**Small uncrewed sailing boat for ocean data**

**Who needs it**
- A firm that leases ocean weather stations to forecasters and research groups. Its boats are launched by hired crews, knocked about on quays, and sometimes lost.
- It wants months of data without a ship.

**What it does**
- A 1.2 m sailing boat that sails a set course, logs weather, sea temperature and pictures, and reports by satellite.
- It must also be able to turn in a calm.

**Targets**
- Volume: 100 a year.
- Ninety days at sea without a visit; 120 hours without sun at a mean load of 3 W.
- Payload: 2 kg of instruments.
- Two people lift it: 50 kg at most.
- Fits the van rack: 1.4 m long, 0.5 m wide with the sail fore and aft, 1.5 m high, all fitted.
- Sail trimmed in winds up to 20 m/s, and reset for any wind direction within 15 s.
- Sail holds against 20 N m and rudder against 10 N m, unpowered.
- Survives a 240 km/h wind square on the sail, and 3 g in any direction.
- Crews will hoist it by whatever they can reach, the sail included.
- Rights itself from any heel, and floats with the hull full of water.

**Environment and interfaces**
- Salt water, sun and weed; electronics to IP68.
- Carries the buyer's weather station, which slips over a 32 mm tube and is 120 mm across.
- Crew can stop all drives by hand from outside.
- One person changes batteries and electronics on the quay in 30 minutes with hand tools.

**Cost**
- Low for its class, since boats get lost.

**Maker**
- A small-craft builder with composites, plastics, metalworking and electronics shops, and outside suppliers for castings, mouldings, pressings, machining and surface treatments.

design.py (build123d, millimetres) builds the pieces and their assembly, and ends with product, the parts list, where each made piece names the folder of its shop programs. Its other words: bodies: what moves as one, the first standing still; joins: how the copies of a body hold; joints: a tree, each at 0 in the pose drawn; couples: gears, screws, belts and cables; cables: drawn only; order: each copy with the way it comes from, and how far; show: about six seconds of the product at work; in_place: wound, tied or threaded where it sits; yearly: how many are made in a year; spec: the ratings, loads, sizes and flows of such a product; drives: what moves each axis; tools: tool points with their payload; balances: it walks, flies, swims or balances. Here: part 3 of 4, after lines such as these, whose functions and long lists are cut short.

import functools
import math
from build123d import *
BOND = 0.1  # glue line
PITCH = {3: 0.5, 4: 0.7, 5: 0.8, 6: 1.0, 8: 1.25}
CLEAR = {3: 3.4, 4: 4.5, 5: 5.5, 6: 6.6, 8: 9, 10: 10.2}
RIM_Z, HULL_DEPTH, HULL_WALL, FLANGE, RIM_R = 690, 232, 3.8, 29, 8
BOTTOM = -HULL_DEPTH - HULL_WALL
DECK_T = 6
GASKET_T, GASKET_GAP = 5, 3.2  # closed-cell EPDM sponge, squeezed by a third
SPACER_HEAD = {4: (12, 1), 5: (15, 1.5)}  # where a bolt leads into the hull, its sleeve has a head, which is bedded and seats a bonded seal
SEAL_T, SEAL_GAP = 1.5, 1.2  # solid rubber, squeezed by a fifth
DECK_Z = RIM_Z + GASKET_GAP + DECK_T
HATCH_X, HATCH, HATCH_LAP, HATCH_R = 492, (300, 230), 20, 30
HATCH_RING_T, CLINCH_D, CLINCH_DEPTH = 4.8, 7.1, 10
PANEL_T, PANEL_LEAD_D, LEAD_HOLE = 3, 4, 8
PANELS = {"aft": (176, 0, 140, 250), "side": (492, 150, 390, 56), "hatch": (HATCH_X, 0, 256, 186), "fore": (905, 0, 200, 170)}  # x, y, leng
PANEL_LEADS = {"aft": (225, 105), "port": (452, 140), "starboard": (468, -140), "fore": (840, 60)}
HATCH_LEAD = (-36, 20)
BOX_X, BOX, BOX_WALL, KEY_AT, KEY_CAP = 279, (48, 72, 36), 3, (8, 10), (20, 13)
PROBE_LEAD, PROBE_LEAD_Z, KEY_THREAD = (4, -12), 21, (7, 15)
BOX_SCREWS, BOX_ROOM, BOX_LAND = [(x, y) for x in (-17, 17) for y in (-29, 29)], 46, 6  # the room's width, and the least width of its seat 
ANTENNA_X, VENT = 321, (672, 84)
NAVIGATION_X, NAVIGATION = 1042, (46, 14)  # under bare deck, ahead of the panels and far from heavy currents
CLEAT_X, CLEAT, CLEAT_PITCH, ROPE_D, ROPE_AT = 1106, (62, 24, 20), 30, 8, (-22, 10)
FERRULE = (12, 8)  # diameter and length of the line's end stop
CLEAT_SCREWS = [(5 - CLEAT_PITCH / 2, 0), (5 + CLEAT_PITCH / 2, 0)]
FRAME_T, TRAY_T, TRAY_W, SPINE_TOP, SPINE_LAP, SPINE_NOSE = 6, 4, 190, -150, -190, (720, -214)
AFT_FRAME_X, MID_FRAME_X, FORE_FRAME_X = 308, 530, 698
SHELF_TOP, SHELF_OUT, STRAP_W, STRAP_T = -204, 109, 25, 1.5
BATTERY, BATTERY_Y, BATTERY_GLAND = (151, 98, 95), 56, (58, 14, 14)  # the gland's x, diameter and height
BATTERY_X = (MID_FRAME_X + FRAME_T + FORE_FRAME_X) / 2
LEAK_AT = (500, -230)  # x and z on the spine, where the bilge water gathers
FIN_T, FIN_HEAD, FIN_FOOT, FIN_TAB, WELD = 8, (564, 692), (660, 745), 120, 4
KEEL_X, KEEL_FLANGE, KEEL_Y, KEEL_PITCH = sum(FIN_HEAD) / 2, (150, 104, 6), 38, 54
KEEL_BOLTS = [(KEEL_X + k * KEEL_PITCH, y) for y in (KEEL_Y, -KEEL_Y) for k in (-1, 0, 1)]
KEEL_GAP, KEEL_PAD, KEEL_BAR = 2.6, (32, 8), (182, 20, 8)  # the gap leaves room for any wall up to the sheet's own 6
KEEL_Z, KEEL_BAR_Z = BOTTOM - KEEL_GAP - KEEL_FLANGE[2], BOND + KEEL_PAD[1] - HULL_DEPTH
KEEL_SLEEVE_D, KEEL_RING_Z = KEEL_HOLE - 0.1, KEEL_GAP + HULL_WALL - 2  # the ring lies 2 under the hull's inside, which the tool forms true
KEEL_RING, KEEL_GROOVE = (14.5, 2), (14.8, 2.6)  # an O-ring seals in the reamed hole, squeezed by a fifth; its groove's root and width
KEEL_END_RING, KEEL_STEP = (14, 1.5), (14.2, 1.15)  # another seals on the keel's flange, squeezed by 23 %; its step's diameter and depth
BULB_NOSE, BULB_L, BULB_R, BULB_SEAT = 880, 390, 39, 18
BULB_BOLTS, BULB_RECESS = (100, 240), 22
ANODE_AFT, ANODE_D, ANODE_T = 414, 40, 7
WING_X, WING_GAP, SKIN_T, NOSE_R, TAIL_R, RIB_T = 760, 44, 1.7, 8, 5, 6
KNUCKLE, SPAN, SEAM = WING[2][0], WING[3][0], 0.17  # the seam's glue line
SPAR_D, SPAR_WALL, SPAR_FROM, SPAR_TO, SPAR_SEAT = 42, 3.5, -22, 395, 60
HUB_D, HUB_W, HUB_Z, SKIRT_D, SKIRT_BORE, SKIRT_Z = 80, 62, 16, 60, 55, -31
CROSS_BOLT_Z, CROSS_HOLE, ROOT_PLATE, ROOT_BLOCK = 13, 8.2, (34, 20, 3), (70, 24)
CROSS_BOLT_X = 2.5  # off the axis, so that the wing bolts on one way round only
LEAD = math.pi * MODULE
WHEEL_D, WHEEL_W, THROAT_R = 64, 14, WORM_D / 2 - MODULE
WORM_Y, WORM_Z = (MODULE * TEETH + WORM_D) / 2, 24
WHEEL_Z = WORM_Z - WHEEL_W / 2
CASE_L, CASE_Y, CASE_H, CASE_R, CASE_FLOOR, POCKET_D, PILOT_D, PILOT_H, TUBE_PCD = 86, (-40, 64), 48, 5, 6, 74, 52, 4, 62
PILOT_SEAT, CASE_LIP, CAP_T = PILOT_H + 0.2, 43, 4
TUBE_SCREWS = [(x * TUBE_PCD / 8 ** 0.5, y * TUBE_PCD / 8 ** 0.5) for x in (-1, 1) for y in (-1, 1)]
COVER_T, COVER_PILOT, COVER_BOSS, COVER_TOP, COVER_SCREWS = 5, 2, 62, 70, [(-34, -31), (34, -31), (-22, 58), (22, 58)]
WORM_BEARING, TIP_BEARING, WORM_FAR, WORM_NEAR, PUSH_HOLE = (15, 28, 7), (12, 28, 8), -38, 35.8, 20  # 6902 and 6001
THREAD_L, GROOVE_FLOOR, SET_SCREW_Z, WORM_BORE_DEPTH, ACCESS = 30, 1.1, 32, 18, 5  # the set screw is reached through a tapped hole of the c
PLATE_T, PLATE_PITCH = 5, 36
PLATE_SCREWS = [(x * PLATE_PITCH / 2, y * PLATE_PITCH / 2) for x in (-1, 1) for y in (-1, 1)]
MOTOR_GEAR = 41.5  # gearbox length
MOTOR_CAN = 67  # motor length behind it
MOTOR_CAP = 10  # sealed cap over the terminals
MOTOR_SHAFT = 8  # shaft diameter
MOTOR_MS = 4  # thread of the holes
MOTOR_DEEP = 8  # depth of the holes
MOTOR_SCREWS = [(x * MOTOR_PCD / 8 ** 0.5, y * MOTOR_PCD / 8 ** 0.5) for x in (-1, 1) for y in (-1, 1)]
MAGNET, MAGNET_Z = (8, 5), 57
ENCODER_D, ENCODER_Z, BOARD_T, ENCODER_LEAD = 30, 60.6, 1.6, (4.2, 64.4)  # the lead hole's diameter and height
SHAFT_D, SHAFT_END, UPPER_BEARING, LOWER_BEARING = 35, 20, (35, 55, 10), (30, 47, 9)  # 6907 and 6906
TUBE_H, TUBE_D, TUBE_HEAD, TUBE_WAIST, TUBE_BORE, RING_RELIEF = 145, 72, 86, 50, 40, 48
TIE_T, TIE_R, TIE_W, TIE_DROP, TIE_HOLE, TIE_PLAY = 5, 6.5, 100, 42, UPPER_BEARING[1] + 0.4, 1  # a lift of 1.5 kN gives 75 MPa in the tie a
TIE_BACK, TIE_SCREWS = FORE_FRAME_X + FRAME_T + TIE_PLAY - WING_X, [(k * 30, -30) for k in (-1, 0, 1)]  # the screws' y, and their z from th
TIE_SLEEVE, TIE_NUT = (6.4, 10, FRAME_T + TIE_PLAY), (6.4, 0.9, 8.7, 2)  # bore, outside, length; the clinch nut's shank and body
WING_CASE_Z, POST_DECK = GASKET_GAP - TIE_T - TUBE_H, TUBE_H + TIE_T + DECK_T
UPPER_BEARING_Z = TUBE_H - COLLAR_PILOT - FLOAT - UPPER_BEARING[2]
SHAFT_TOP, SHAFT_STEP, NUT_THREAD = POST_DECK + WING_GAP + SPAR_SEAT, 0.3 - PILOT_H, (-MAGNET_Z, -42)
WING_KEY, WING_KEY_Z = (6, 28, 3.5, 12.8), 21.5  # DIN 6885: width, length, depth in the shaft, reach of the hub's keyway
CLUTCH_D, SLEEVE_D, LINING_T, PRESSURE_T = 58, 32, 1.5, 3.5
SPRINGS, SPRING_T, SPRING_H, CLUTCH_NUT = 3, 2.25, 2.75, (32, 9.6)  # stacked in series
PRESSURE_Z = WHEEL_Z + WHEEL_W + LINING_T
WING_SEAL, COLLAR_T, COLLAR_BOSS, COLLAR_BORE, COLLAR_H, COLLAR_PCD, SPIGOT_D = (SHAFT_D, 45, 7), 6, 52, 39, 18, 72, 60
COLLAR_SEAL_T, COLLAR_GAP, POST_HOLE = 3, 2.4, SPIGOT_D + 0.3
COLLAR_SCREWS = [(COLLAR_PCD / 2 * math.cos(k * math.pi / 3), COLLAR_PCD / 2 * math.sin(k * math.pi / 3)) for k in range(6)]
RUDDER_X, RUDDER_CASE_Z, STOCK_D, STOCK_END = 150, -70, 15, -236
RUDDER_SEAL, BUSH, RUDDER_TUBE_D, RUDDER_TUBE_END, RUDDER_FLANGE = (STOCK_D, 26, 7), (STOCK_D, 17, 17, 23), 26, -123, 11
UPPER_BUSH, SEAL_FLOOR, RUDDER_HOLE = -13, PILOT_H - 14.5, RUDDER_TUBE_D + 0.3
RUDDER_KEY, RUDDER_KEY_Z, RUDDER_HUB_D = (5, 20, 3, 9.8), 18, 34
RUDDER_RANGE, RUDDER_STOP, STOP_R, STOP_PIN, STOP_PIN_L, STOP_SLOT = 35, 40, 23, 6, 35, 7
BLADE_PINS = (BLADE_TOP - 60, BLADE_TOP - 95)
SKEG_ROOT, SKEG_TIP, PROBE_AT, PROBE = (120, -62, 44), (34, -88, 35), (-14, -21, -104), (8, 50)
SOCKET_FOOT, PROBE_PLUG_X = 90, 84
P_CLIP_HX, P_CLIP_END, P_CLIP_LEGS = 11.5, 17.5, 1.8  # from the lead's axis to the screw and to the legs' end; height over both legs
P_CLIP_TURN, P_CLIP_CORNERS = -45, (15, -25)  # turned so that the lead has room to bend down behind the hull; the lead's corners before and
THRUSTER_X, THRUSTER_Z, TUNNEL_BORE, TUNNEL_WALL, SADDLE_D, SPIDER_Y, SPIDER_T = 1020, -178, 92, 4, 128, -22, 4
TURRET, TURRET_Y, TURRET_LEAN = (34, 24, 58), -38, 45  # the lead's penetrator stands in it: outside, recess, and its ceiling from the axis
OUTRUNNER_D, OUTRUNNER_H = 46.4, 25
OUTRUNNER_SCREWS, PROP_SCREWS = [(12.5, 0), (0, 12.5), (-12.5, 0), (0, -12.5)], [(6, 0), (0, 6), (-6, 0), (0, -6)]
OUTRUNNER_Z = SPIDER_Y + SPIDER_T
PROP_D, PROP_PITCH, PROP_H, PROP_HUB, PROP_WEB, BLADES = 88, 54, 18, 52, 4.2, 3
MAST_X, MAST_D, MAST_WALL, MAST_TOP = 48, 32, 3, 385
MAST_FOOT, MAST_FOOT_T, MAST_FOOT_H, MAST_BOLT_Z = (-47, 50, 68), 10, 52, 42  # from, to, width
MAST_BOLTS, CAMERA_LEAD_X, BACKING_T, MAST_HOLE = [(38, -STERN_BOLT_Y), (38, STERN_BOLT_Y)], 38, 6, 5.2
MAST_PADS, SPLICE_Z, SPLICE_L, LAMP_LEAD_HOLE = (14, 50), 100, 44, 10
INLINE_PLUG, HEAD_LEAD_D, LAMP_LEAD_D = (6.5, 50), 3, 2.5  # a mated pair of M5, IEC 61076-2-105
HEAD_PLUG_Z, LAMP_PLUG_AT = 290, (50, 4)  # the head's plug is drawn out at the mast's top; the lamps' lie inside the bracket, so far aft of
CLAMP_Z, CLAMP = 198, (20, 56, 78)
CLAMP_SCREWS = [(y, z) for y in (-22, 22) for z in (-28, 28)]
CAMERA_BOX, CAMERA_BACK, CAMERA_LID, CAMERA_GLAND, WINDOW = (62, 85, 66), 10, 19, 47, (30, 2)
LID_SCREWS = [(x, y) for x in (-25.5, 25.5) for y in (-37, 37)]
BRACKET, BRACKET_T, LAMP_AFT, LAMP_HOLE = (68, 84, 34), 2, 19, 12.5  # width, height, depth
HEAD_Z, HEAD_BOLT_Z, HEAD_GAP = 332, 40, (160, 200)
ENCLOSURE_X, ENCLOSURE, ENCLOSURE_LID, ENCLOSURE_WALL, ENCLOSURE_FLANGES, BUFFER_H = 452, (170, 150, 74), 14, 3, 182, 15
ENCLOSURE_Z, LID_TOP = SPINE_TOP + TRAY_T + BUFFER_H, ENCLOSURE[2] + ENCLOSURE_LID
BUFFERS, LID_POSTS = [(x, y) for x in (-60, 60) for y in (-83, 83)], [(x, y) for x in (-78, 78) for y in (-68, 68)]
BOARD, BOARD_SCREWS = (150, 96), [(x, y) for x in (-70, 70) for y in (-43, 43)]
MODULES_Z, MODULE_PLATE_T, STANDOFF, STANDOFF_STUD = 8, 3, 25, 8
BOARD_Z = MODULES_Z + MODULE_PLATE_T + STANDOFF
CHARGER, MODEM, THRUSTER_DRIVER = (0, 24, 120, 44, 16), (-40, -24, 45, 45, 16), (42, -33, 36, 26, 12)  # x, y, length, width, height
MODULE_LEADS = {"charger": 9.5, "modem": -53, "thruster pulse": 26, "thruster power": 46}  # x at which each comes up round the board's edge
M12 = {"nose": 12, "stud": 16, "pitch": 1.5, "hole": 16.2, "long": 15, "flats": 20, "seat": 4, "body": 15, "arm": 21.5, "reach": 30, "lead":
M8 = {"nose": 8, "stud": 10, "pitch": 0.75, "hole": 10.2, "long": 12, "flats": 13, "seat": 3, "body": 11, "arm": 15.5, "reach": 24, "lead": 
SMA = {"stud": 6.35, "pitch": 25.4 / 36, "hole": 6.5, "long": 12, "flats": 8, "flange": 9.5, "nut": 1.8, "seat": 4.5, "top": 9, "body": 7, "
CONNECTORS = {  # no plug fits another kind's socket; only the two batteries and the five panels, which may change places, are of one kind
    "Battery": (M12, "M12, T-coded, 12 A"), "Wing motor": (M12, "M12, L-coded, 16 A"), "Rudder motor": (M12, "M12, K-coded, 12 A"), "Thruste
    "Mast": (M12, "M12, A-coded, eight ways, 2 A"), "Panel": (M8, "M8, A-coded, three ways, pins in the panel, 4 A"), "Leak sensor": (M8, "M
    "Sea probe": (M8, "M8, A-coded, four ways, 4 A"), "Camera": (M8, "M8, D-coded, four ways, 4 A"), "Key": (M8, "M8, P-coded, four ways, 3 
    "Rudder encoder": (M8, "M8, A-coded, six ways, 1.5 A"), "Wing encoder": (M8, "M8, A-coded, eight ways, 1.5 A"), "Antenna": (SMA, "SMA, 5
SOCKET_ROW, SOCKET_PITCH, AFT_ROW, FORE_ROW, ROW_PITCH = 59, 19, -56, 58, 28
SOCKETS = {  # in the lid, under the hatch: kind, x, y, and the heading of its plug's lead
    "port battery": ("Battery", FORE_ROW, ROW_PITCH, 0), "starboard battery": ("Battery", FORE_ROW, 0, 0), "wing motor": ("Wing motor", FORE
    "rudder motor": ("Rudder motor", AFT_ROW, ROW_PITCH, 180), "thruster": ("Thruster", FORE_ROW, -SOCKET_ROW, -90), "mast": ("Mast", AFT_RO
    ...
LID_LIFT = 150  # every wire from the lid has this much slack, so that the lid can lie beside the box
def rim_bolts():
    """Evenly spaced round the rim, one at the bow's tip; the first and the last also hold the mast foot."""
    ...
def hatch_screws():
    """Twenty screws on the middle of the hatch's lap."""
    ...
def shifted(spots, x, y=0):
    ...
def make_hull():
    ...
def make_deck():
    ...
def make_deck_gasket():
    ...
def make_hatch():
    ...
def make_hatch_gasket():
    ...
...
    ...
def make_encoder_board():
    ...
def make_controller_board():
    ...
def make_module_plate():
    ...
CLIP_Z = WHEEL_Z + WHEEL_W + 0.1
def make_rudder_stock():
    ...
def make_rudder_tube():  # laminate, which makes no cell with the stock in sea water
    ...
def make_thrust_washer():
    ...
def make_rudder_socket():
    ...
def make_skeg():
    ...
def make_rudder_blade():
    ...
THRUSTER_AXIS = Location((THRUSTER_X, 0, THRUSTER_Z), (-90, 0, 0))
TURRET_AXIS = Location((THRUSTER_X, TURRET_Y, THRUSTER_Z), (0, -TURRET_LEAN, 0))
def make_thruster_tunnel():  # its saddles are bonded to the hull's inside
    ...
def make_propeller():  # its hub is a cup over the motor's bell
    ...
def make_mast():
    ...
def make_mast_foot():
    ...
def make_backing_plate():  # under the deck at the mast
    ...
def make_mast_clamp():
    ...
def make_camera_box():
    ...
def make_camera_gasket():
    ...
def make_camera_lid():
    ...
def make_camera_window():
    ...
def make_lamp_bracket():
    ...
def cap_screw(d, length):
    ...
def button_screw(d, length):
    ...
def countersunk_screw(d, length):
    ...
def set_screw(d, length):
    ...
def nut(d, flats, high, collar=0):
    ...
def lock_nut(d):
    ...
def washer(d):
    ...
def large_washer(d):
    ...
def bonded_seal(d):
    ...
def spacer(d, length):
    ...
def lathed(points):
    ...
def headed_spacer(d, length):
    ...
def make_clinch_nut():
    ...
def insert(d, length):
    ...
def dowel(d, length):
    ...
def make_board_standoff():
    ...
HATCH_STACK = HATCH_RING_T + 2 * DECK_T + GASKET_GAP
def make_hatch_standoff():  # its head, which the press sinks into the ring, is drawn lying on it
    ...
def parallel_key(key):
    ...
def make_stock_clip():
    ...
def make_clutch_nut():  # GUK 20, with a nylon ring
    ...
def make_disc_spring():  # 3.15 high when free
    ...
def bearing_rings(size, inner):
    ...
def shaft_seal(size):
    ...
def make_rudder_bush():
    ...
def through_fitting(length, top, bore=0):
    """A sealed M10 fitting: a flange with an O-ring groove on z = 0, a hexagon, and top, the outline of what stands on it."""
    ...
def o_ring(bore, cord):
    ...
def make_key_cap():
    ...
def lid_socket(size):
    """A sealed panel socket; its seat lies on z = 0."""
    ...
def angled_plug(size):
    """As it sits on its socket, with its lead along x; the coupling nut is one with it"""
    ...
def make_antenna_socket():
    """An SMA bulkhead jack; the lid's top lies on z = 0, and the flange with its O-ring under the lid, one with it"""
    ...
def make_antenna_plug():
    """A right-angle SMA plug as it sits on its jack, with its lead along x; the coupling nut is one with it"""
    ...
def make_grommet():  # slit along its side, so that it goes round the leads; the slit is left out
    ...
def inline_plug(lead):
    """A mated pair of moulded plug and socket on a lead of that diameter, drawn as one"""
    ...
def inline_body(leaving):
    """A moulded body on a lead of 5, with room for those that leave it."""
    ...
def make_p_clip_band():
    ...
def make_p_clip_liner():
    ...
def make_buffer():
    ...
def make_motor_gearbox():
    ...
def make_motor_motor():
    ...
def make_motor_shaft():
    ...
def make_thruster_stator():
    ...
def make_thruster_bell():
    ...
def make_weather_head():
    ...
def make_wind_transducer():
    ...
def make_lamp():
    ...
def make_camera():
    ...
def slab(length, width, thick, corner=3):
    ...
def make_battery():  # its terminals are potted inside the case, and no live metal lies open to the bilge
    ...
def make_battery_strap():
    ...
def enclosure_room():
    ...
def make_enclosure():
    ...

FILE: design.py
def make_enclosure_lid():
    with BuildPart() as lid:
        add(slab(*ENCLOSURE[:2], ENCLOSURE_LID, 7))
        extrude(enclosure_room(), amount=ENCLOSURE_LID - ENCLOSURE_WALL, mode=Mode.SUBTRACT)
        with Locations(*[(x, y, ENCLOSURE_LID) for x, y in LID_POSTS]):
            CounterBoreHole(CLEAR[4] / 2, 4, 6)
        for kind, x, y, heading in SOCKETS.values():
            with Locations((x, y)):
                Hole(CONNECTORS[kind][0]["hole"] / 2)
    return lid.part


def make_rope_knot():
    with BuildPart() as knot:
        for z, tilt in ((0, 15), (-7, -10), (-14, 12)):
            with Locations(Location((0, 0, z), (tilt, tilt, 0))):
                Torus(ROPE_D, ROPE_D / 2)
    return knot.part


# Where the assemblies stand

HULL = Location((0, 0, RIM_Z))
DECK = Location((0, 0, DECK_Z))
UNDER_DECK = Location((0, 0, DECK_Z - DECK_T))
HATCH_TOP = DECK * Location((HATCH_X, 0, GASKET_GAP + DECK_T))
DECK_BOX = DECK * Location((BOX_X, 0, GASKET_GAP))
MAST = DECK * Location((MAST_X, 0, 0))
WING_ROOT = DECK * Location((WING_X, 0, WING_GAP))
COLLAR = DECK * Location((WING_X, 0, COLLAR_GAP))
POST = HULL * Location((WING_X, 0, WING_CASE_Z))
TIE = POST * Location((0, 0, TUBE_H))
TIE_PLACES = [TIE * Location((TIE_BACK, y, z), (0, -90, 0)) for y, z in TIE_SCREWS]  # on the tie's back, with z astern
WING_DRIVE = POST * Rot(180, 0, 0)
RUDDER_DRIVE = HULL * Location((RUDDER_X, 0, RUDDER_CASE_Z))
DRIVES = (WING_DRIVE, RUDDER_DRIVE)
WORMS = [drive * Location(Plane.YZ.shift_origin((0, WORM_Y, WORM_Z))) for drive in DRIVES]
MOTORS = [worm * Location((0, 0, CASE_L / 2 + PLATE_T), (180, 0, 0)) for worm in WORMS]
ACCESS_HOLES = [drive * Location((SET_SCREW_Z, CASE_Y[1], WORM_Z), (-90, 0, 0)) for drive in DRIVES]
THRUSTER = HULL * THRUSTER_AXIS
FORWARD = MAST * Location(Plane.YZ) * Location((0, CLAMP_Z, 0))
AFT = FORWARD * Rot(0, 180, 0)
CAMERA = FORWARD * Location((0, 0, CLAMP[0]))
LID = CAMERA * Location((0, 0, CAMERA_BOX[2] + SEAL_GAP))
LAMPS = [AFT * Location((side * BRACKET[0] / 2, 0, CLAMP[0] + LAMP_AFT), (0, 90 * side, 0)) for side in (1, -1)]
ENCLOSURE_AT = HULL * Location((ENCLOSURE_X, 0, ENCLOSURE_Z))
MODULES = ENCLOSURE_AT * Location((0, 0, MODULES_Z + MODULE_PLATE_T))
BATTERIES = [HULL * Location((BATTERY_X, side * BATTERY_Y, SHELF_TOP)) for side in (1, -1)]
LID_SOCKETS = {lead: ENCLOSURE_AT * Location((x, y, LID_TOP), (0, 0, heading)) for lead, (kind, x, y, heading) in SOCKETS.items()}
LONG_FITTINGS = [(MAST * Location((x, 0, MAST_FOOT_T)), MAST_FOOT_T + DECK_T + BACKING_T) for x in (0, CAMERA_LEAD_X)]  # place, grip
SHORT_FITTINGS = [(CAMERA * Location((0, -CAMERA_BOX[1] / 2, CAMERA_GLAND), (90, 0, 0)), BOX_WALL), (DECK_BOX * Location((-BOX[0] / 2, PROBE_LEAD[1], PROBE_LEAD_Z), (0, -90, 0)), BOX_WALL),
                  (HULL * TURRET_AXIS * Location((0, 0, TURRET[2]), (180, 0, 0)), TUNNEL_WALL)]
KEY_SWITCH, ANTENNA, VENT_PLUG = (DECK_BOX * Location((*KEY_AT, BOX[2])), BOX_WALL), (DECK * Location((ANTENNA_X, 0)), DECK_T), (DECK * Location(VENT), DECK_T)
DECK_GLANDS = [(UNDER_DECK * Location((x, y, 0), (180, 0, 0)), DECK_T) for x, y in shifted([KEY_AT, PROBE_LEAD], BOX_X)]  # they keep the hull shut if the deck box floods
FITTINGS = LONG_FITTINGS + SHORT_FITTINGS + [KEY_SWITCH, ANTENNA, VENT_PLUG] + DECK_GLANDS
KNOT_AT = (CLEAT_X + ROPE_AT[0], -99, -26)
PROBE_END = (RUDDER_X + PROBE_AT[0] - 24, PROBE_AT[1], RUDDER_CASE_Z + PROBE_AT[2])
LEAD_CLIP = HULL * Location((*rim_bolts()[0], -HULL_WALL - 1), (0, 0, P_CLIP_TURN)) * Rot(180, 0, 0) * Pos(X=-P_CLIP_HX)
SPRING_Z = PRESSURE_Z + PRESSURE_T


def on(frame, spots, z=0, over=False):
    """Places on that frame at height z; over: turned upside down."""
    return [frame * Location((x, y, z), (180 * over, 0, 0)) for x, y in spots]


def across(x, y, z, side):
    """A place whose z points to port (side 1) or to starboard (side -1)."""
    return Location((x, side * y, z), (-90 * side, 0, 0))


def sockets(*kinds):
    """The places in the lid of the sockets of those kinds."""
    return [LID_SOCKETS[lead] for lead, socket in SOCKETS.items() if socket[0] in kinds]


def socket_nuts(size):
    return [place * Location((0, 0, -ENCLOSURE_WALL), (180, 0, 0)) for place in sockets(*[kind for kind in CONNECTORS if CONNECTORS[kind][0] is size])]


def upright(y):
    """A plate drawn in x and z, with its port face at y."""
    return Location((0, y, 0), (90, 0, 0))


if __name__ == "__main__":
    rim, stern = rim_bolts()[1:-1], [rim_bolts()[0], rim_bolts()[-1]]
    under_flange, seat, rim_grip = -HULL_WALL, FIN_T / 2 + BULB_SEAT, HULL_WALL + GASKET_GAP + DECK_T
    washer4, washer5, wide4, wide5, nut4, nut5, nut8 = washer(4), washer(5), large_washer(4), large_washer(5), lock_nut(4), lock_nut(5), lock_nut(8)
    seal5, squeezed, insert4, insert5 = bonded_seal(5), (GASKET_GAP - GASKET_T) / 2, insert(4, 8), insert(5, 8)
    socket12, socket8, plug12, plug8 = lid_socket(M12), lid_socket(M8), angled_plug(M12), angled_plug(M8)
    upper_inner, upper_outer = bearing_rings(UPPER_BEARING, 42)
    lower_inner, lower_outer = bearing_rings(LOWER_BEARING, 36)
    worm_inner, worm_outer = bearing_rings(WORM_BEARING, 19.2)
    tip_inner, tip_outer = bearing_rings(TIP_BEARING, 17.1)
    mast_bolts = (MAST_BOLT_Z, HEAD_Z + HEAD_BOLT_Z)
    tip_bearings, worm_bearings = [[worm * Pos(Z=z) for worm in WORMS] for z in (WORM_FAR, WORM_NEAR)]
    many = lambda piece, places: [place * piece for place in places]

    assembly = Compound(children=[
        HULL * make_hull(),  # Hull-1
        HULL * upright(FRAME_T / 2) * make_spine(),  # Spine-1
        HULL * Location(Plane.YZ.offset(AFT_FRAME_X)) * make_aft_bulkhead(),  # Aft bulkhead-1
        HULL * Location(Plane.YZ.offset(MID_FRAME_X)) * make_mid_bulkhead(),  # Mid bulkhead-1
        HULL * Location(Plane.YZ.offset(FORE_FRAME_X)) * make_fore_bulkhead(),  # Fore bulkhead-1
        HULL * make_stern_foam(),  # Stern foam-1
        HULL * make_buoyancy_foam(),  # Buoyancy foam-1
        *many(make_battery_shelf(), [HULL * Location((BATTERY_X, 0, SHELF_TOP - FRAME_T), (0, 0, turn)) for turn in (0, 180)]),  # Battery shelf
        *many(make_battery(), BATTERIES),  # Battery
        *many(make_battery_strap(), BATTERIES),  # Battery strap
        HULL * Pos(LEAK_AT[0], -FRAME_T / 2 - 8, LEAK_AT[1]) * slab(40, 16, 6),  # Leak sensor-1

        upright(FIN_T / 2) * make_keel_fin(),  # Keel fin-1
        HULL * Pos(KEEL_X, 0, KEEL_Z) * make_keel_flange(),  # Keel flange-1

        *many(make_keel_pad(), on(HULL, [(BATTERY_X, KEEL_Y), (BATTERY_X, -KEEL_Y)], BOND - HULL_DEPTH)),  # Keel pad
        *many(make_keel_bar(), on(HULL, [(BATTERY_X, KEEL_Y), (BATTERY_X, -KEEL_Y)], KEEL_BAR_Z)),  # Keel bar
        *many(make_keel_sleeve(), on(HULL, KEEL_BOLTS, BOTTOM - KEEL_GAP)),  # Keel sleeve
        *many(o_ring(*KEEL_RING), on(HULL, KEEL_BOLTS, BOTTOM - KEEL_GAP + KEEL_RING_Z)),  # Keel sleeve O-ring
        *many(o_ring(*KEEL_END_RING), on(HULL, KEEL_BOLTS, BOTTOM - KEEL_GAP + KEEL_STEP[1] / 2)),  # Keel flange O-ring
        *many(bonded_seal(8), on(HULL, KEEL_BOLTS, KEEL_Z, True)),  # Keel bolt seal
        *many(button_screw(8, 30), on(HULL, KEEL_BOLTS, KEEL_Z - 1, True)),  # Keel bolt
        make_port_fairing(),  # Port fairing-1
        make_starboard_fairing(),  # Starboard fairing-1
        *many(make_ballast_half(), [across(BULB_NOSE, FIN_T / 2, BULB_R, side) for side in (1, -1)]),  # Ballast half
        *many(cap_screw(8, 55), [across(BULB_NOSE - x, seat, BULB_R, -1) for x in BULB_BOLTS]),  # Ballast bolt
        *many(nut8, [across(BULB_NOSE - x, seat, BULB_R, 1) for x in BULB_BOLTS]),  # Ballast nut
        *many(lathed([(CLEAR[6], 0), (ANODE_D, 0), (ANODE_D, 2), (20, ANODE_T), (CLEAR[6], ANODE_T)]), [across(BULB_NOSE - ANODE_AFT, FIN_T / 2, BULB_R, side) for side in (1, -1)]),  # Anode
        across(BULB_NOSE - ANODE_AFT, FIN_T / 2 + ANODE_T, BULB_R, -1) * cap_screw(6, 30),  # Anode bolt-1
        across(BULB_NOSE - ANODE_AFT, FIN_T / 2 + ANODE_T, BULB_R, 1) * lock_nut(6),  # Anode nut-1

        *many(make_gear_case(), DRIVES),  # Gear case
        *many(cap_screw(5, 16), [place for drive in DRIVES for place in on(drive, TUBE_SCREWS, CASE_FLOOR)]),  # Tube screw
        *many(make_worm(), WORMS),  # Worm
        *many(worm_inner, worm_bearings),  # Worm bearing inner ring
        *many(worm_outer, worm_bearings),  # Worm bearing outer ring
        *many(tip_inner, tip_bearings),  # Tip bearing inner ring
        *many(tip_outer, tip_bearings),  # Tip bearing outer ring
        *many(set_screw(4, 6), [worm * Location((MOTOR_SHAFT / 2 + 5, 0, SET_SCREW_Z), (0, 90, 0)) for worm in WORMS]),  # Worm set screw
        *many(seal5, ACCESS_HOLES),  # Access screw seal
        *many(button_screw(ACCESS, 8), [place * Pos(Z=1) for place in ACCESS_HOLES]),  # Access screw
        *many(make_motor_plate(), [worm * Pos(Z=CASE_L / 2) for worm in WORMS]),  # Motor plate
        *many(cap_screw(4, 12), [place for worm in WORMS for place in on(worm, PLATE_SCREWS, CASE_L / 2 + PLATE_T)]),  # Motor plate screw
        *many(make_motor_gearbox(), MOTORS),  # Motor gearbox
        *many(make_motor_motor(), MOTORS),  # Gear motor
        *many(make_motor_shaft(), MOTORS),  # Gear motor shaft
        *many(countersunk_screw(MOTOR_MS, 12), [place for motor in MOTORS for place in on(motor, MOTOR_SCREWS, PLATE_T - 0.1)]),  # Gear motor screw
        *many(lathed([(0, 0), (PUSH_HOLE, 0), (PUSH_HOLE, CAP_T, 0.5), (0, CAP_T)]), [worm * Pos(Z=-CASE_L / 2) for worm in WORMS]),  # Sealing cap
        *many(make_drive_cover(), DRIVES),  # Drive cover
        *many(cap_screw(4, 12), [place for drive in DRIVES for place in on(drive, COVER_SCREWS, CASE_H + COVER_T)]),  # Cover screw
        *many(dowel(*MAGNET), [drive * Pos(Z=MAGNET_Z - MAGNET[1]) for drive in DRIVES]),  # Encoder magnet
        *many(make_encoder_board(), [drive * Location((0, 0, ENCODER_Z + BOARD_T), (180, 0, 0)) for drive in DRIVES]),  # Encoder board
        *many(make_encoder_potting(), DRIVES),  # Encoder potting

        HULL * Pos(WING_X) * make_drive_bed(),  # Drive bed-1
        POST * make_bearing_tube(),  # Bearing tube-1
        POST * Pos(Z=UPPER_BEARING_Z) * upper_inner,  # Upper bearing inner ring-1
        POST * Pos(Z=UPPER_BEARING_Z) * upper_outer,  # Upper bearing outer ring-1
        POST * Pos(Z=-PILOT_H) * lower_inner,  # Lower bearing inner ring-1
        POST * Pos(Z=-PILOT_H) * lower_outer,  # Lower bearing outer ring-1
        POST * make_wing_shaft(),  # Wing shaft-1
        WING_DRIVE * Pos(SHAFT_END / 2 - WING_KEY[2], 0, WING_KEY_Z) * parallel_key(WING_KEY),  # Wing key-1
        WING_DRIVE * make_clutch_hub(),  # Clutch hub-1
        *many(make_friction_disc(), [WING_DRIVE * Pos(Z=z) for z in (WHEEL_Z - LINING_T, WHEEL_Z + WHEEL_W)]),  # Friction disc
        WING_DRIVE * make_wing_wheel(),  # Wing worm wheel-1
        WING_DRIVE * Pos(Z=PRESSURE_Z) * make_pressure_plate(),  # Pressure plate-1
        *many(make_disc_spring(), [WING_DRIVE * Location((0, 0, SPRING_Z + (k + k % 2) * SPRING_H), (180 * (k % 2), 0, 0)) for k in range(SPRINGS)]),  # Disc spring
        WING_DRIVE * Pos(Z=SPRING_Z + SPRINGS * SPRING_H) * make_clutch_nut(),  # Clutch nut-1
        TIE * make_post_tie(),  # Post tie-1
        *many(make_clinch_nut(), [place * Location((0, 0, -TIE_T), (180, 0, 0)) for place in TIE_PLACES]),  # Post tie nut
        *many(ring(*TIE_SLEEVE), TIE_PLACES),  # Post tie sleeve
        *many(wide5, [place * Pos(Z=TIE_SLEEVE[2]) for place in TIE_PLACES]),  # Post tie washer
        *many(button_screw(5, 16), [place * Pos(Z=TIE_SLEEVE[2] + 1) for place in TIE_PLACES]),  # Post tie screw
        COLLAR * Pos(Z=-(COLLAR_GAP + COLLAR_SEAL_T) / 2) * make_collar_gasket(),  # Collar gasket-1
        COLLAR * make_seal_collar(),  # Seal collar-1
        *many(shaft_seal(WING_SEAL), [COLLAR * Pos(Z=COLLAR_FLOOR + k * WING_SEAL[2]) for k in (0, 1)]),  # Wing shaft seal
        *many(seal5, on(COLLAR, COLLAR_SCREWS, COLLAR_T)),  # Collar screw seal
        *many(button_screw(5, 30), on(COLLAR, COLLAR_SCREWS, COLLAR_T + 1)),  # Collar screw

        WING_ROOT * make_spar(),  # Spar-1
        *many(make_spar_plug(), [WING_ROOT * Pos(Z=z) for z in (SPAR_TO - RIB_T, SPAR_SEAT)]),  # Spar plug
        WING_ROOT * make_root_rib(),  # Root rib-1
        WING_ROOT * make_root_block(),  # Root block-1
        WING_ROOT * Pos(Z=KNUCKLE - RIB_T) * make_knuckle_rib(),  # Knuckle rib-1
        WING_ROOT * Pos(Z=SPAN - RIB_T) * make_tip_rib(),  # Tip rib-1
        WING_ROOT * make_fore_core(),  # Fore core-1
        WING_ROOT * make_aft_core(),  # Aft core-1
        WING_ROOT * make_top_core(),  # Top core-1
        WING_ROOT * make_port_skin(),  # Port wing skin-1
        WING_ROOT * make_starboard_skin(),  # Starboard wing skin-1
        WING_ROOT * make_wing_hub(),  # Wing hub-1
        *many(make_root_plate(), [WING_ROOT * across(CROSS_BOLT_X, HUB_W / 2, CROSS_BOLT_Z, side) for side in (-1, 1)]),  # Root plate
        WING_ROOT * across(CROSS_BOLT_X, HUB_W / 2 + ROOT_PLATE[2], CROSS_BOLT_Z, -1) * button_screw(8, 80),  # Cross bolt-1
        WING_ROOT * across(CROSS_BOLT_X, HUB_W / 2 + ROOT_PLATE[2], CROSS_BOLT_Z, 1) * nut8,  # Cross nut-1

        RUDDER_DRIVE * make_rudder_socket(),  # Rudder socket-1
        RUDDER_DRIVE * make_skeg(),  # Skeg-1
        RUDDER_DRIVE * Location(PROBE_AT, (0, -90, 0)) * Pos(Z=24 - PROBE[1]) * dowel(*PROBE),  # Sea temperature probe-1
        HULL * Location((PROBE_PLUG_X, *PROBE_END[1:]), (0, 90, 0)) * inline_body(5),  # Probe plug-1
        RUDDER_DRIVE * make_rudder_tube(),  # Rudder tube-1
        *many(make_rudder_bush(), [RUDDER_DRIVE * Pos(Z=UPPER_BUSH), RUDDER_DRIVE * Location((0, 0, RUDDER_TUBE_END), (180, 0, 0))]),  # Rudder bush
        *many(shaft_seal(RUDDER_SEAL), [RUDDER_DRIVE * Location((0, 0, SEAL_FLOOR + k * RUDDER_SEAL[2]), (180, 0, 0)) for k in (1, 2)]),  # Rudder shaft seal
        RUDDER_DRIVE * make_rudder_stock(),  # Rudder stock-1
        RUDDER_DRIVE * Pos(Z=PILOT_H) * make_thrust_washer(),  # Thrust washer-1
        RUDDER_DRIVE * Pos(STOCK_D / 2 - RUDDER_KEY[2], 0, RUDDER_KEY_Z) * parallel_key(RUDDER_KEY),  # Rudder key-1
        RUDDER_DRIVE * make_rudder_wheel(),  # Rudder worm wheel-1
        RUDDER_DRIVE * Pos(-STOP_R, 0, WHEEL_Z) * dowel(STOP_PIN, STOP_PIN_L),  # Stop pin-1
        RUDDER_DRIVE * Location((0, 0, CLIP_Z), (0, 0, 90)) * make_stock_clip(),  # Stock clip-1
        RUDDER_DRIVE * make_rudder_blade(),  # Rudder blade-1
        *many(dowel(4, 18), [RUDDER_DRIVE * across(0, -9, z, 1) for z in BLADE_PINS]),  # Blade pin

        HULL * make_thruster_tunnel(),  # Thruster tunnel-1
        THRUSTER * Pos(Z=OUTRUNNER_Z) * make_thruster_stator(),  # Thruster motor stator-1
        THRUSTER * Pos(Z=OUTRUNNER_Z) * make_thruster_bell(),  # Thruster motor rotor-1
        *many(cap_screw(3, 8), on(THRUSTER, OUTRUNNER_SCREWS, SPIDER_Y, True)),  # Thruster motor screw
        THRUSTER * Pos(Z=OUTRUNNER_Z + OUTRUNNER_H) * make_propeller(),  # Propeller-1
        *many(cap_screw(3, 6), on(THRUSTER, PROP_SCREWS, OUTRUNNER_Z + OUTRUNNER_H + PROP_WEB)),  # Propeller screw

        HULL * Pos(ENCLOSURE_X, 0, SPINE_TOP) * make_electronics_tray(),  # Electronics tray-1
        *many(make_buffer(), on(ENCLOSURE_AT, BUFFERS, -BUFFER_H)),  # Rubber mount
        *many(nut4, on(ENCLOSURE_AT, BUFFERS, -BUFFER_H - TRAY_T, True)),  # Mount nut
        ENCLOSURE_AT * make_enclosure(),  # Enclosure-1
        *many(washer4, on(ENCLOSURE_AT, BUFFERS, ENCLOSURE_WALL)),  # Mount washer
        *many(cap_screw(4, 8), on(ENCLOSURE_AT, BUFFERS, ENCLOSURE_WALL + 0.8)),  # Mount screw
        ENCLOSURE_AT * Pos(Z=MODULES_Z) * make_module_plate(),  # Module plate-1
        MODULES * Pos(*CHARGER[:2]) * slab(*CHARGER[2:]),  # Solar charger-1
        MODULES * Pos(*MODEM[:2]) * slab(*MODEM[2:]),  # Satellite modem-1
        MODULES * Pos(*THRUSTER_DRIVER[:2]) * slab(*THRUSTER_DRIVER[2:]),  # Thruster controller-1
        *many(make_board_standoff(), on(MODULES, BOARD_SCREWS)),  # Board standoff
        ENCLOSURE_AT * Pos(Z=BOARD_Z) * make_controller_board(),  # Controller board-1
        *many(cap_screw(3, 6), on(ENCLOSURE_AT, BOARD_SCREWS, BOARD_Z + BOARD_T)),  # Board screw
        ENCLOSURE_AT * Pos(Z=ENCLOSURE[2]) * make_enclosure_lid(),  # Enclosure lid-1
        *many(cap_screw(4, 16), on(ENCLOSURE_AT, LID_POSTS, LID_TOP - 6)),  # Enclosure lid screw
        *many(socket12, sockets("Battery")),  # Battery socket
        LID_SOCKETS["wing motor"] * socket12,  # Wing motor socket-1
        LID_SOCKETS["rudder motor"] * socket12,  # Rudder motor socket-1
        LID_SOCKETS["thruster"] * socket12,  # Thruster socket-1
        LID_SOCKETS["mast"] * socket12,  # Mast socket-1
        *many(socket8, sockets("Panel")),  # Panel socket
        LID_SOCKETS["leak sensor"] * socket8,  # Leak sensor socket-1
        LID_SOCKETS["sea probe"] * socket8,  # Sea probe socket-1
        LID_SOCKETS["camera"] * socket8,  # Camera socket-1
        LID_SOCKETS["key"] * socket8,  # Key socket-1
        LID_SOCKETS["navigation"] * socket8,  # Navigation socket-1
        LID_SOCKETS["rudder encoder"] * socket8,  # Rudder encoder socket-1
        LID_SOCKETS["wing encoder"] * socket8,  # Wing encoder socket-1
        LID_SOCKETS["antenna"] * make_antenna_socket(),  # Antenna socket-1
        *many(plug12, sockets("Battery")),  # Battery plug
        LID_SOCKETS["wing motor"] * plug12,  # Wing motor plug-1
        LID_SOCKETS["rudder motor"] * plug12,  # Rudder motor plug-1
        LID_SOCKETS["thruster"] * plug12,  # Thruster plug-1
        LID_SOCKETS["mast"] * plug12,  # Mast plug-1
        *many(plug8, sockets("Panel")),  # Panel plug
        LID_SOCKETS["leak sensor"] * plug8,  # Leak sensor plug-1
        LID_SOCKETS["sea probe"] * plug8,  # Sea probe plug-1
        LID_SOCKETS["camera"] * plug8,  # Camera plug-1
        LID_SOCKETS["key"] * plug8,  # Key plug-1
        LID_SOCKETS["navigation"] * plug8,  # Navigation plug-1
        LID_SOCKETS["rudder encoder"] * plug8,  # Rudder encoder plug-1
        LID_SOCKETS["wing encoder"] * plug8,  # Wing encoder plug-1
        LID_SOCKETS["antenna"] * make_antenna_plug(),  # Antenna plug-1
        LID_SOCKETS["antenna"] * nut(SMA["stud"], SMA["flats"], SMA["nut"]),  # Antenna socket nut-1
        *many(nut(M12["stud"], M12["flats"], 3), socket_nuts(M12)),  # Large socket nut
        *many(nut(M8["stud"], M8["flats"], 3), socket_nuts(M8)),  # Small socket nut

        HULL * Pos(Z=squeezed) * make_deck_gasket(),  # Deck gasket-1
        *many(spacer(5, rim_grip), on(HULL, rim_bolts(), under_flange)),  # Rim sleeve
        UNDER_DECK * make_deck(),  # Deck-1
        *many(cap_screw(5, 25), on(DECK, rim, 1)),  # Rim bolt
        *many(wide5, on(DECK, rim) + on(DECK, stern, MAST_FOOT_T)),  # Rim washer
        *many(wide5, on(HULL, rim + stern, under_flange, True)),  # Flange washer
        LEAD_CLIP * make_p_clip_band(),  # Probe lead clip-1
        LEAD_CLIP * make_p_clip_liner(),  # Probe lead clip liner-1
        *many(nut5, [*on(HULL, rim + stern[1:], under_flange - 1, True), LEAD_CLIP * Pos(P_CLIP_HX, 0, P_CLIP_LEGS)]),  # Rim nut
        UNDER_DECK * Pos(HATCH_X, 0, -HATCH_RING_T) * make_hatch_ring(),  # Hatch ring-1
        DECK * Pos(HATCH_X, 0, squeezed) * make_hatch_gasket(),  # Hatch gasket-1
        *many(make_hatch_standoff(), on(HATCH_TOP, hatch_screws(), -HATCH_STACK)),  # Hatch standoff
        HATCH_TOP * Pos(Z=-DECK_T) * make_hatch(),  # Hatch-1
        *many(wide4, on(HATCH_TOP, hatch_screws())),  # Hatch washer
        *many(cap_screw(4, 10), on(HATCH_TOP, hatch_screws(), 1)),  # Hatch screw
        DECK * Pos(*PANELS["aft"][:2]) * slab(*PANELS["aft"][2:], PANEL_T, 12),  # Aft solar panel-1
        *many(slab(*PANELS["side"][2:], PANEL_T, 12), on(DECK, [(PANELS["side"][0], side * PANELS["side"][1]) for side in (1, -1)])),  # Side solar panel
        HATCH_TOP * slab(*PANELS["hatch"][2:], PANEL_T, 12),  # Hatch solar panel-1
        DECK * Pos(*PANELS["fore"][:2]) * slab(*PANELS["fore"][2:], PANEL_T, 12),  # Fore solar panel-1
        *many(ring(PANEL_LEAD_D, LEAD_HOLE, DECK_T), on(UNDER_DECK, PANEL_LEADS.values()) + on(HATCH_TOP, [HATCH_LEAD], -DECK_T)),  # Panel lead potting
        UNDER_DECK * Pos(NAVIGATION_X, 0, -NAVIGATION[1]) * lathed([(0, 0), (NAVIGATION[0], 0, 2), NAVIGATION, (0, NAVIGATION[1])]),  # Navigation module-1
        DECK_BOX * Pos(Z=-GASKET_T) * make_deck_box_gasket(),  # Deck box gasket-1
        *many(headed_spacer(4, DECK_T + GASKET_GAP), on(UNDER_DECK, shifted(BOX_SCREWS, BOX_X), 0, True)),  # Deck box sleeve
        DECK_BOX * make_deck_box(),  # Deck box-1
        *many(insert4, on(DECK_BOX, BOX_SCREWS, 0, True)),  # Deck box insert
        *many(bonded_seal(4), on(UNDER_DECK, shifted(BOX_SCREWS, BOX_X), -SPACER_HEAD[4][1], True)),  # Deck box screw seal
        *many(button_screw(4, 20), on(UNDER_DECK, shifted(BOX_SCREWS, BOX_X), -SPACER_HEAD[4][1] - 1, True)),  # Deck box screw
        DECK * Pos(CLEAT_X) * make_bow_cleat(),  # Bow cleat-1
        *many(insert5, on(DECK, shifted(CLEAT_SCREWS, CLEAT_X), 0, True)),  # Cleat insert
        *many(button_screw(5, 16), on(UNDER_DECK, shifted(CLEAT_SCREWS, CLEAT_X), 0, True)),  # Cleat screw
        HULL * Pos(*KNOT_AT) * make_rope_knot(),  # Rope knot-1
        DECK * across(KNOT_AT[0], 0, ROPE_AT[1], 1) * ring(ROPE_D, *FERRULE),  # Rope ferrule-1
        *many(through_fitting(30, [(12, 11)], 6), [place for place, grip in LONG_FITTINGS]),  # Long penetrator
        *many(through_fitting(10, [(12, 11)], 6), [place for place, grip in SHORT_FITTINGS]),  # Short penetrator
        KEY_SWITCH[0] * through_fitting(10, [(12, KEY_THREAD[1], 0.5)]),  # Key switch-1
        KEY_SWITCH[0] * Pos(Z=KEY_THREAD[0]) * make_key_cap(),  # Magnetic key-1
        ANTENNA[0] * through_fitting(13, [(12, 6.5), (28, 6.5), (28, 40, 3), (14, 46), (14, 68, 4)]),  # Satellite antenna-1
        VENT_PLUG[0] * through_fitting(13, [(12, 8)]),  # Vent plug-1
        *many(through_fitting(13, [(12, 11)], 6), [place for place, grip in DECK_GLANDS]),  # Deck gland
        *many(o_ring(11, 1.5), [place * Pos(Z=0.575) for place, grip in FITTINGS]),  # Fitting O-ring
        *many(nut(10, 16, 5), [place * Location((0, 0, -grip), (180, 0, 0)) for place, grip in FITTINGS]),  # Fitting nut

        MAST * Pos(Z=-DECK_T - BACKING_T) * make_backing_plate(),  # Backing plate-1
        MAST * make_mast_foot(),  # Mast foot-1
        *many(cap_screw(5, 35), on(DECK, stern, MAST_FOOT_T + 1)),  # Stern bolt
        *many(headed_spacer(5, MAST_FOOT_T + DECK_T), on(MAST, MAST_BOLTS, MAST_FOOT_T)),  # Mast foot sleeve
        *many(seal5, on(MAST, MAST_BOLTS, MAST_FOOT_T + SPACER_HEAD[5][1])),  # Mast foot bolt seal
        *many(cap_screw(5, 35), on(MAST, MAST_BOLTS, MAST_FOOT_T + SPACER_HEAD[5][1] + 1)),  # Mast foot bolt
        *many(nut5, on(MAST, MAST_BOLTS, -DECK_T - BACKING_T, True)),  # Mast foot nut
        MAST * make_mast(),  # Mast-1
        MAST * Pos(Z=SPLICE_Z) * inline_body(8),  # Mast splice-1
        MAST * Pos(Z=HEAD_PLUG_Z) * inline_plug(HEAD_LEAD_D),  # Weather head in-line plug-1
        *many(inline_plug(LAMP_LEAD_D), on(MAST, [(-LAMP_PLUG_AT[0], side * LAMP_PLUG_AT[1]) for side in (1, -1)], CLAMP_Z)),  # Lamp in-line plug
        *many(washer5, [MAST * across(0, MAST_PADS[1] / 2, z, side) for z in mast_bolts for side in (-1, 1)]),  # Mast washer
        *many(button_screw(5, 60), [MAST * across(0, MAST_PADS[1] / 2 + 1, z, -1) for z in mast_bolts]),  # Mast bolt
        *many(nut5, [MAST * across(0, MAST_PADS[1] / 2 + 1, z, 1) for z in mast_bolts]),  # Mast nut
        *many(make_mast_clamp(), [FORWARD, AFT]),  # Mast clamp
        CAMERA * make_camera_box(),  # Camera box-1
        *many(insert4, on(CAMERA, CLAMP_SCREWS, 0, True)),  # Camera box insert
        CAMERA * Pos(0, 12, CAMERA_BACK) * make_camera(),  # Camera-1
        LID * Pos(Z=-(SEAL_GAP + SEAL_T) / 2) * make_camera_gasket(),  # Camera gasket-1
        LID * make_camera_lid(),  # Camera lid-1
        LID * Pos(0, 12, CAMERA_LID - WINDOW[1]) * make_camera_window(),  # Camera window-1
        *many(insert(3, 6), on(CAMERA, LID_SCREWS, CAMERA_BOX[2])),  # Camera lid insert
        *many(cap_screw(3, 20), on(LID, LID_SCREWS, CAMERA_LID - 7)),  # Camera lid screw
        AFT * Pos(Z=CLAMP[0]) * make_lamp_bracket(),  # Lamp bracket-1
        *many(washer4, on(AFT, CLAMP_SCREWS, CLAMP[0] + BRACKET_T)),  # Clamp washer
        *many(cap_screw(4, 50), on(AFT, CLAMP_SCREWS, CLAMP[0] + BRACKET_T + 0.8)),  # Clamp screw
        AFT * Pos(Z=CLAMP[0] + BRACKET_T) * make_grommet(),  # Lamp lead grommet-1
        *many(make_lamp(), LAMPS),  # Lamp

        *many(nut(12, 18, 6), [lamp * Location((0, 0, -BRACKET_T), (180, 0, 0)) for lamp in LAMPS]),  # Lamp nut
        MAST * Pos(Z=HEAD_Z) * make_weather_head(),  # Weather head-1
        *many(make_wind_transducer(), on(MAST, [(x, y) for x in (-29, 29) for y in (-22, 22)], HEAD_Z + HEAD_GAP[1])),  # Wind transducer
    ])


def names(piece, first, last=None):
    """Copies of a piece: 1 to first, or first to last."""
    return [f"{piece}-{k}" for k in (range(first, last + 1) if last else range(1, first + 1))]


def made(name, material, finish, **more):
    return {name: {"folder": name.lower().replace(" ", "_"), "material": material, "finish": finish, **more}}


def stainless(size):
    return {"bought": size, "material": "stainless steel 316", "finish": "stainless steel"}


def unit(bought, material, finish, grams, *threads, **more):
    return {"bought": bought, "material": material, "finish": finish, "grams": grams, **({"threads": list(threads)} if threads else {}), **more}


def thread(male, d, pitch, start, end):
    return {"male": male, "d": d, "pitch": pitch, "from": list(start), "to": list(end)}


def holes(d, spots, start, end):
    return [thread(False, d, PITCH[d], (x, y, start), (x, y, end)) for x, y in spots]


def stud(d, pitch, length):
    return thread(True, d, pitch, (0, 0, 0), (0, 0, -length))


def put(copies, way, travel):
    return {"put": [copies] if isinstance(copies, str) else copies, "from": list(way), "travel": travel}


def first(*copies):
    return {"put": list(copies)}


def rings(bearing, k):
    return [f"{bearing} inner ring-{k}", f"{bearing} outer ring-{k}"]


UP, DOWN, FORE, ASTERN, PORT, STARBOARD = (0, 0, 1), (0, 0, -1), (1, 0, 0), (-1, 0, 0), (0, 1, 0), (0, -1, 0)


def worm_and_motor(k, side):
    """The worm is screwed into mesh, and the motor on its plate slides into it; side: where the set screw comes from, through the case's wall."""
    return [{"group": f"worm {k}", "steps": [first(f"Worm-{k}"), put(rings("Worm bearing", k), FORE, 15)]}, {**put(f"@worm {k}", FORE, 18 * LEAD), "lead": LEAD, "at": list(WORMS[k - 1].position)},
            {"group": f"motor {k}", "steps": [first(f"Motor gearbox-{k}", f"Gear motor-{k}", f"Gear motor shaft-{k}"), put(f"Motor plate-{k}", ASTERN, 30),
                                              put(names("Gear motor screw", 4 * k - 3, 4 * k), ASTERN, 20)]},
            put(f"@motor {k}", FORE, 25), put(names("Motor plate screw", 4 * k - 3, 4 * k), FORE, 20), put(f"Worm set screw-{k}", side, 25),
            put(f"Access screw seal-{k}", side, 10), put(f"Access screw-{k}", side, 15), put(f"Sealing cap-{k}", ASTERN, 10)]


def closing(k, way):
    """The cover with its potted encoder."""
    return [put(f"Encoder magnet-{k}", way, 10),
            {"group": f"cover {k}", "steps": [first(f"Drive cover-{k}"), put(f"Encoder board-{k}", way, 15), {"put": [f"Encoder potting-{k}"], "in_place": "poured"}]},
            put(f"@cover {k}", way, 20), put(names("Cover screw", 4 * k - 3, 4 * k), way, 20)]


def fitted(fitting, k, way, stud_out=13):
    """A through fitting with its O-ring from outside, and its nut from inside."""
    return [put(f"Fitting O-ring-{k}", way, 10), put(fitting, way, 35), put(f"Fitting nut-{k}", [-v for v in way], stud_out)]


def mast_bolt(k):
    return [put(f"Mast washer-{2 * k - 1}", STARBOARD, 10), put(f"Mast bolt-{k}", STARBOARD, 65), put(f"Mast washer-{2 * k}", PORT, 12), put(f"Mast nut-{k}", PORT, 12)]


def cable(d, *corners, finish="black rubber", bend=3.5):
    """A cable through those corners, given from the top of the hull's flange, with a bend of so many diameters at each."""
    points, through = [Vector(x, y, z + RIM_Z) for x, y, z in corners], []
    ways = [(b - a).normalized() for a, b in zip(points, points[1:])]
    for corner, before, after in zip(points[1:], ways, ways[1:]):
        run = bend * d * math.tan(math.radians(before.get_angle(after)) / 2)
        through += [(corner - before * run, before), (corner + after * run, after)]
    return {"d": d, "finish": finish, "through": [["hull", [round(v, 2) for v in p], [round(v, 3) for v in way]] for p, way in [(points[0], ways[0]), *through, (points[-1], ways[-1])]]}


def plugged(lead, out):
    """From the tail of that lead's plug, straight on to its first corner."""
    size = CONNECTORS[SOCKETS[lead][0]][0]
    return [tuple((LID_SOCKETS[lead] * Pos(size["reach"] + run, 0, size["arm"])).position - HULL.position) for run in (0, out)]


def level(*spots, z=ENCLOSURE_Z + LID_TOP + M8["arm"]):
    return [(x, y, z) for x, y in spots]


def to_panel(lead, out, *spots):
    """Up through its potted hole in the deck."""
    return cable(PANEL_LEAD_D, *plugged(f"{lead} panel", out), *level(*spots), (*PANEL_LEADS[lead], TOP))


def in_enclosure(d, *corners, **more):
    return cable(d, *[(ENCLOSURE_X + x, y, ENCLOSURE_Z + z) for x, y, z in corners], **more)


def in_mast(d, *corners):
    return cable(d, *[(MAST_X + x, y, TOP + z) for x, y, z in corners], bend=TIGHT_BEND)


def socket_end(lead):
    kind, x, y, heading = SOCKETS[lead]
    return x, y, LID_TOP - CONNECTORS[kind][0]["long"]


def coiled_tail(lead, z, to_y):
    """A light socket's own wires: three loose turns under the lid, then down to that height and in to that y."""
    x, y, top = socket_end(lead)
    side = -math.copysign(COIL_D, y)
    turns = [(x + i * COIL_D, y + j * side, top - 9 - COIL_PITCH * k / 4) for k, (i, j) in enumerate([(0, 0), (1, 0), (1, 1), (0, 1)] * 3 + [(0, 0)])]
    return in_enclosure(2.5, (x, y, top), *turns, (x, y, z), (x, to_y, z), bend=TIGHT_BEND)


def folded_tail(lead):
    """A heavy socket's two cores: a hairpin over the board, and down into the header that stands under the socket."""
    x, y, top = socket_end(lead)
    far_x, far_y, header = x - math.copysign(HAIRPIN_L, x), y if x > 0 else y / 2, BOARD_LEVEL + 4
    corners = [(x, y, top), (x, y, top - 10), (far_x, far_y, top - 1), (far_x, far_y, header + 8), (x, y, header + 9.5), (x, y, header)]
    return [in_enclosure(2.8, *[(a, b + aside, c) for a, b, c in corners], finish=colour, bend=TIGHT_BEND) for aside, colour in ((1.5, "red plastic"), (-1.5, "black plastic"))]


def thruster_tail():
    """Its three cores lie in a hairpin between the board and the box's wall."""
    x, y, top = socket_end("thruster")
    wall, high = y - 9, BOARD_LEVEL + 10
    return in_enclosure(4, (x, y, top), (x, y, high), (x - 22, wall, high), (x - HAIRPIN_L, wall, high), (x - HAIRPIN_L, wall, MODULE_LEVEL), (x, wall, MODULE_LEVEL),
                        (x, edge(THRUSTER_DRIVER, -1), MODULE_LEVEL), bend=TIGHT_BEND)


def head_lead():
    """From the splice to the weather head's plug, folded twice along the mast's bore, so that the plug can be drawn out at the top."""
    radius, low, high = MAST_D / 2 - MAST_WALL - 2.2, SPLICE_Z + 35, HEAD_PLUG_Z - 60
    up, down, again = [(radius * math.cos(math.radians(a)), radius * math.sin(math.radians(a))) for a in (120, 0, -120)]
    return in_mast(HEAD_LEAD_D, (0, 0, SPLICE_Z), (2, 0, SPLICE_Z + SPLICE_L / 2), (2, 5, low), (*up, low + 20), (*up, high), (*down, high), (*down, low), (*again, low), (*again, high),
                   (0, 0, HEAD_PLUG_Z - INLINE_PLUG[1] / 2 - 8), (0, 0, HEAD_PLUG_Z))


def lamp_leads(side):
    """From the splice to a lamp's plug, and on to the lamp, in a loop inside the bracket."""
    aft, aside = LAMP_PLUG_AT
    near, lamp, low, high = side * 1.3, -CLAMP[0] - LAMP_AFT, CLAMP_Z - 38, CLAMP_Z + 38
    plug, stud_end = (-aft, side * aside), BRACKET[0] / 2 - 10
    return [in_mast(LAMP_LEAD_D, (0, 0, SPLICE_Z), (-2, near, SPLICE_Z + SPLICE_L / 2), (-2, near, CLAMP_Z), (18 - aft, near, CLAMP_Z), (18 - aft, near, low), (*plug, low), (*plug, CLAMP_Z)),
            in_mast(LAMP_LEAD_D, (*plug, CLAMP_Z), (*plug, high), (lamp, side * (stud_end - 8), high), (lamp, side * (stud_end - 8), CLAMP_Z), (lamp, side * stud_end, CLAMP_Z))]


def edge(module, side):
    return module[1] + side * module[3] / 2


def round_the_board(lead, module, side):
    x, out = MODULE_LEADS[lead], side * (SOCKET_ROW + 3)
    return in_enclosure(3, (x, edge(module, side), MODULE_LEVEL), (x, out, MODULE_LEVEL), (x, out, BOARD_LEVEL), (x, side * BOARD[1] / 2, BOARD_LEVEL))


def copies(part):
    """The lid's sockets or plugs of M8 and M12."""
    return [copy for kind in ROUND_CONNECTORS for copy in names(f"{kind} {part}", len(sockets(kind)))]


TOP = DECK_Z - RIM_Z
ROUND_CONNECTORS = {kind: connector for kind, connector in CONNECTORS.items() if connector[0] is not SMA}
TIGHT_BEND, COIL_D, COIL_PITCH, HAIRPIN_L = 3.1, 16.5, 3, LID_LIFT / 2 + 5
MODULE_LEVEL, BOARD_LEVEL = MODULES_Z + MODULE_PLATE_T + 7, BOARD_Z + BOARD_T + 3
WING_MOTOR, RUDDER_MOTOR = [tuple((motor * Pos(Z=-MOTOR_GEAR - MOTOR_CAN - MOTOR_CAP)).position - HULL.position) for motor in MOTORS]
WING_ENCODER, RUDDER_ENCODER = [tuple((drive * Pos(ENCODER_D / 4 + 1, 0, ENCODER_LEAD[1])).position - HULL.position) for drive in DRIVES]
CELL_X, CELL_TOP, HIGH = BATTERY_X + BATTERY_GLAND[0], SHELF_TOP + BATTERY[2] + BATTERY_GLAND[2], ENCLOSURE_Z + LID_TOP + M12["arm"]
CAMERA_LEAD, BOX_LEAD, KEY_END = MAST_X + CLAMP[0] + CAMERA_GLAND, TOP + GASKET_GAP + PROBE_LEAD_Z, TOP + GASKET_GAP + BOX[2] - 10
KEY_HOLE, PROBE_HOLE, HATCH_HOLE = *shifted([KEY_AT, PROBE_LEAD], BOX_X), *shifted([HATCH_LEAD], HATCH_X)
SPLICE = (MAST_X, 0, TOP + SPLICE_Z)  # the leads meet in its middle
TURRET_WAY = (-math.sin(math.radians(TURRET_LEAN)), 0, math.cos(math.radians(TURRET_LEAN)))
ASA, PA12, ALUMINIUM, STEEL = "ASA", "PA12", "aluminium 6061-T6", "stainless steel 316"
RED, GREY, WHITE, BLACK, CELLS = "#b5161c plastic", "#b4b9bd plastic", "#f2f2ee plastic", "black plastic", "#c3c1cc plastic"
GEAR_MOTOR, OUTRUNNER = "planetary gear motor 42 mm, 12 V, 200 rpm, 1.5 N m, 5.5 A, IP68 to 1 m, with lead", "brushless outrunner motor 4010, 370 KV, shaft 4, potted to run flooded"
WEATHER, CASE = "ultrasonic weather station 12 V, with pressure, temperature and humidity", "flanged enclosure IP68 to 1 m, polycarbonate, 170 x 150 x 88, with lid seal and drilled lid"
P_CLIP = "P-clip 5 mm, band 12 wide, rubber-lined stainless steel A4, M5"
SOLAR, WHEEL = "marine solar panel, ETFE laminate, 18 V {} W", "throated worm wheel CuSn12, module 1.5, 40 teeth, for a single right-hand worm of 18, {}"

product = {
    "name": "C-Star ocean sailing robot, an uncrewed boat",
    "yearly": 100,
    "pieces": {
        **made("Hull", ASA, GREY), **made("Deck", ASA, RED), **made("Hatch", ASA, RED), **made("Hatch ring", ALUMINIUM, "anodised aluminium"),
        **made("Deck gasket", "foam", "black foam"), **made("Hatch gasket", "foam", "black foam"), **made("Collar gasket", "rubber EPDM", "black rubber"),
        **made("Deck box gasket", "foam", "black foam"), **made("Camera gasket", "silicone", "#a08c78 rubber"),
        **made("Spine", ASA, WHITE), **made("Aft bulkhead", ASA, WHITE), **made("Mid bulkhead", ASA, WHITE), **made("Fore bulkhead", ASA, WHITE),
        **made("Battery shelf", ASA, WHITE), **made("Electronics tray", ASA, WHITE), **made("Module plate", ASA, WHITE), **made("Stern foam", "foam", "#e6dca8 foam"),
        **made("Keel flange", STEEL, "stainless steel"), **made("Keel pad", ASA, WHITE), **made("Keel bar", STEEL, "stainless steel"), **made("Keel sleeve", STEEL, "stainless steel"),
        **made("Keel fin", STEEL, "stainless steel"), **made("Port fairing", PA12, "dark grey paint"), **made("Starboard fairing", PA12, "dark grey paint"),
        **made("Ballast half", "cast iron", "dark grey paint"),
        **made("Gear case", ALUMINIUM, "anodised aluminium"), **made("Motor plate", ALUMINIUM, "anodised aluminium"), **made("Worm", "alloy steel 42CrMo4", "polished steel"),
        **made("Drive cover", ALUMINIUM, "anodised aluminium"), **made("Drive bed", PA12, WHITE),
        **made("Encoder board", "FR4", "green plastic"), **made("Controller board", "FR4", "green plastic"),
        **made("Bearing tube", ALUMINIUM, "anodised aluminium"), **made("Seal collar", ALUMINIUM, "#b5161c anodised"), **made("Post tie", "aluminium 5052-H32", "anodised aluminium"),
        **made("Wing shaft", STEEL, "stainless steel", threads=[thread(True, SHAFT_END, 1, (0, 0, NUT_THREAD[0]), (0, 0, NUT_THREAD[1]))]),
        **made("Clutch hub", STEEL, "stainless steel"), **made("Pressure plate", STEEL, "stainless steel"), **made("Friction disc", "phenolic laminate", "brown plastic"),
        **made("Spar", ALUMINIUM, "anodised aluminium"), **made("Spar plug", ASA, RED), **made("Root rib", ASA, RED), **made("Knuckle rib", ASA, RED), **made("Tip rib", ASA, RED), **made("Root block", PA12, WHITE),
        **made("Fore core", "foam", "#e6dca8 foam"), **made("Aft core", "foam", "#e6dca8 foam"), **made("Top core", "foam", "#e6dca8 foam"),
        **made("Port wing skin", ASA, RED), **made("Starboard wing skin", ASA, RED), **made("Wing hub", PA12, "#b5161c paint"), **made("Root plate", STEEL, "stainless steel"),
        **made("Rudder socket", PA12, WHITE), **made("Skeg", PA12, "#b4b9bd paint"), **made("Rudder tube", "phenolic laminate", "brown plastic"), **made("Rudder stock", STEEL, "stainless steel"),
        **made("Thrust washer", "acetal (POM)", WHITE), **made("Rudder blade", PA12, "dark grey paint"), **made("Thruster tunnel", PA12, "#b4b9bd paint"), **made("Propeller", PA12, BLACK),
        **made("Deck box", PA12, "black paint"), **made("Bow cleat", PA12, "white paint"),
        **made("Mast", ALUMINIUM, "black anodised"), **made("Mast foot", PA12, "white paint"), **made("Backing plate", ALUMINIUM, "anodised aluminium"), **made("Mast clamp", PA12, BLACK),
        **made("Camera box", PA12, "#c9cdd2 paint"), **made("Camera lid", PA12, "#c9cdd2 paint"), **made("Camera window", "acrylic", "clear"),
        **made("Lamp bracket", "aluminium 5052-H32", "anodised aluminium"),

        "Motor gearbox": unit(GEAR_MOTOR, "steel and zinc", "steel", 290, *holes(MOTOR_MS, MOTOR_SCREWS, 0, -MOTOR_DEEP)),
        "Gear motor": unit(GEAR_MOTOR, "zinc steel", "grey zinc steel", 360),
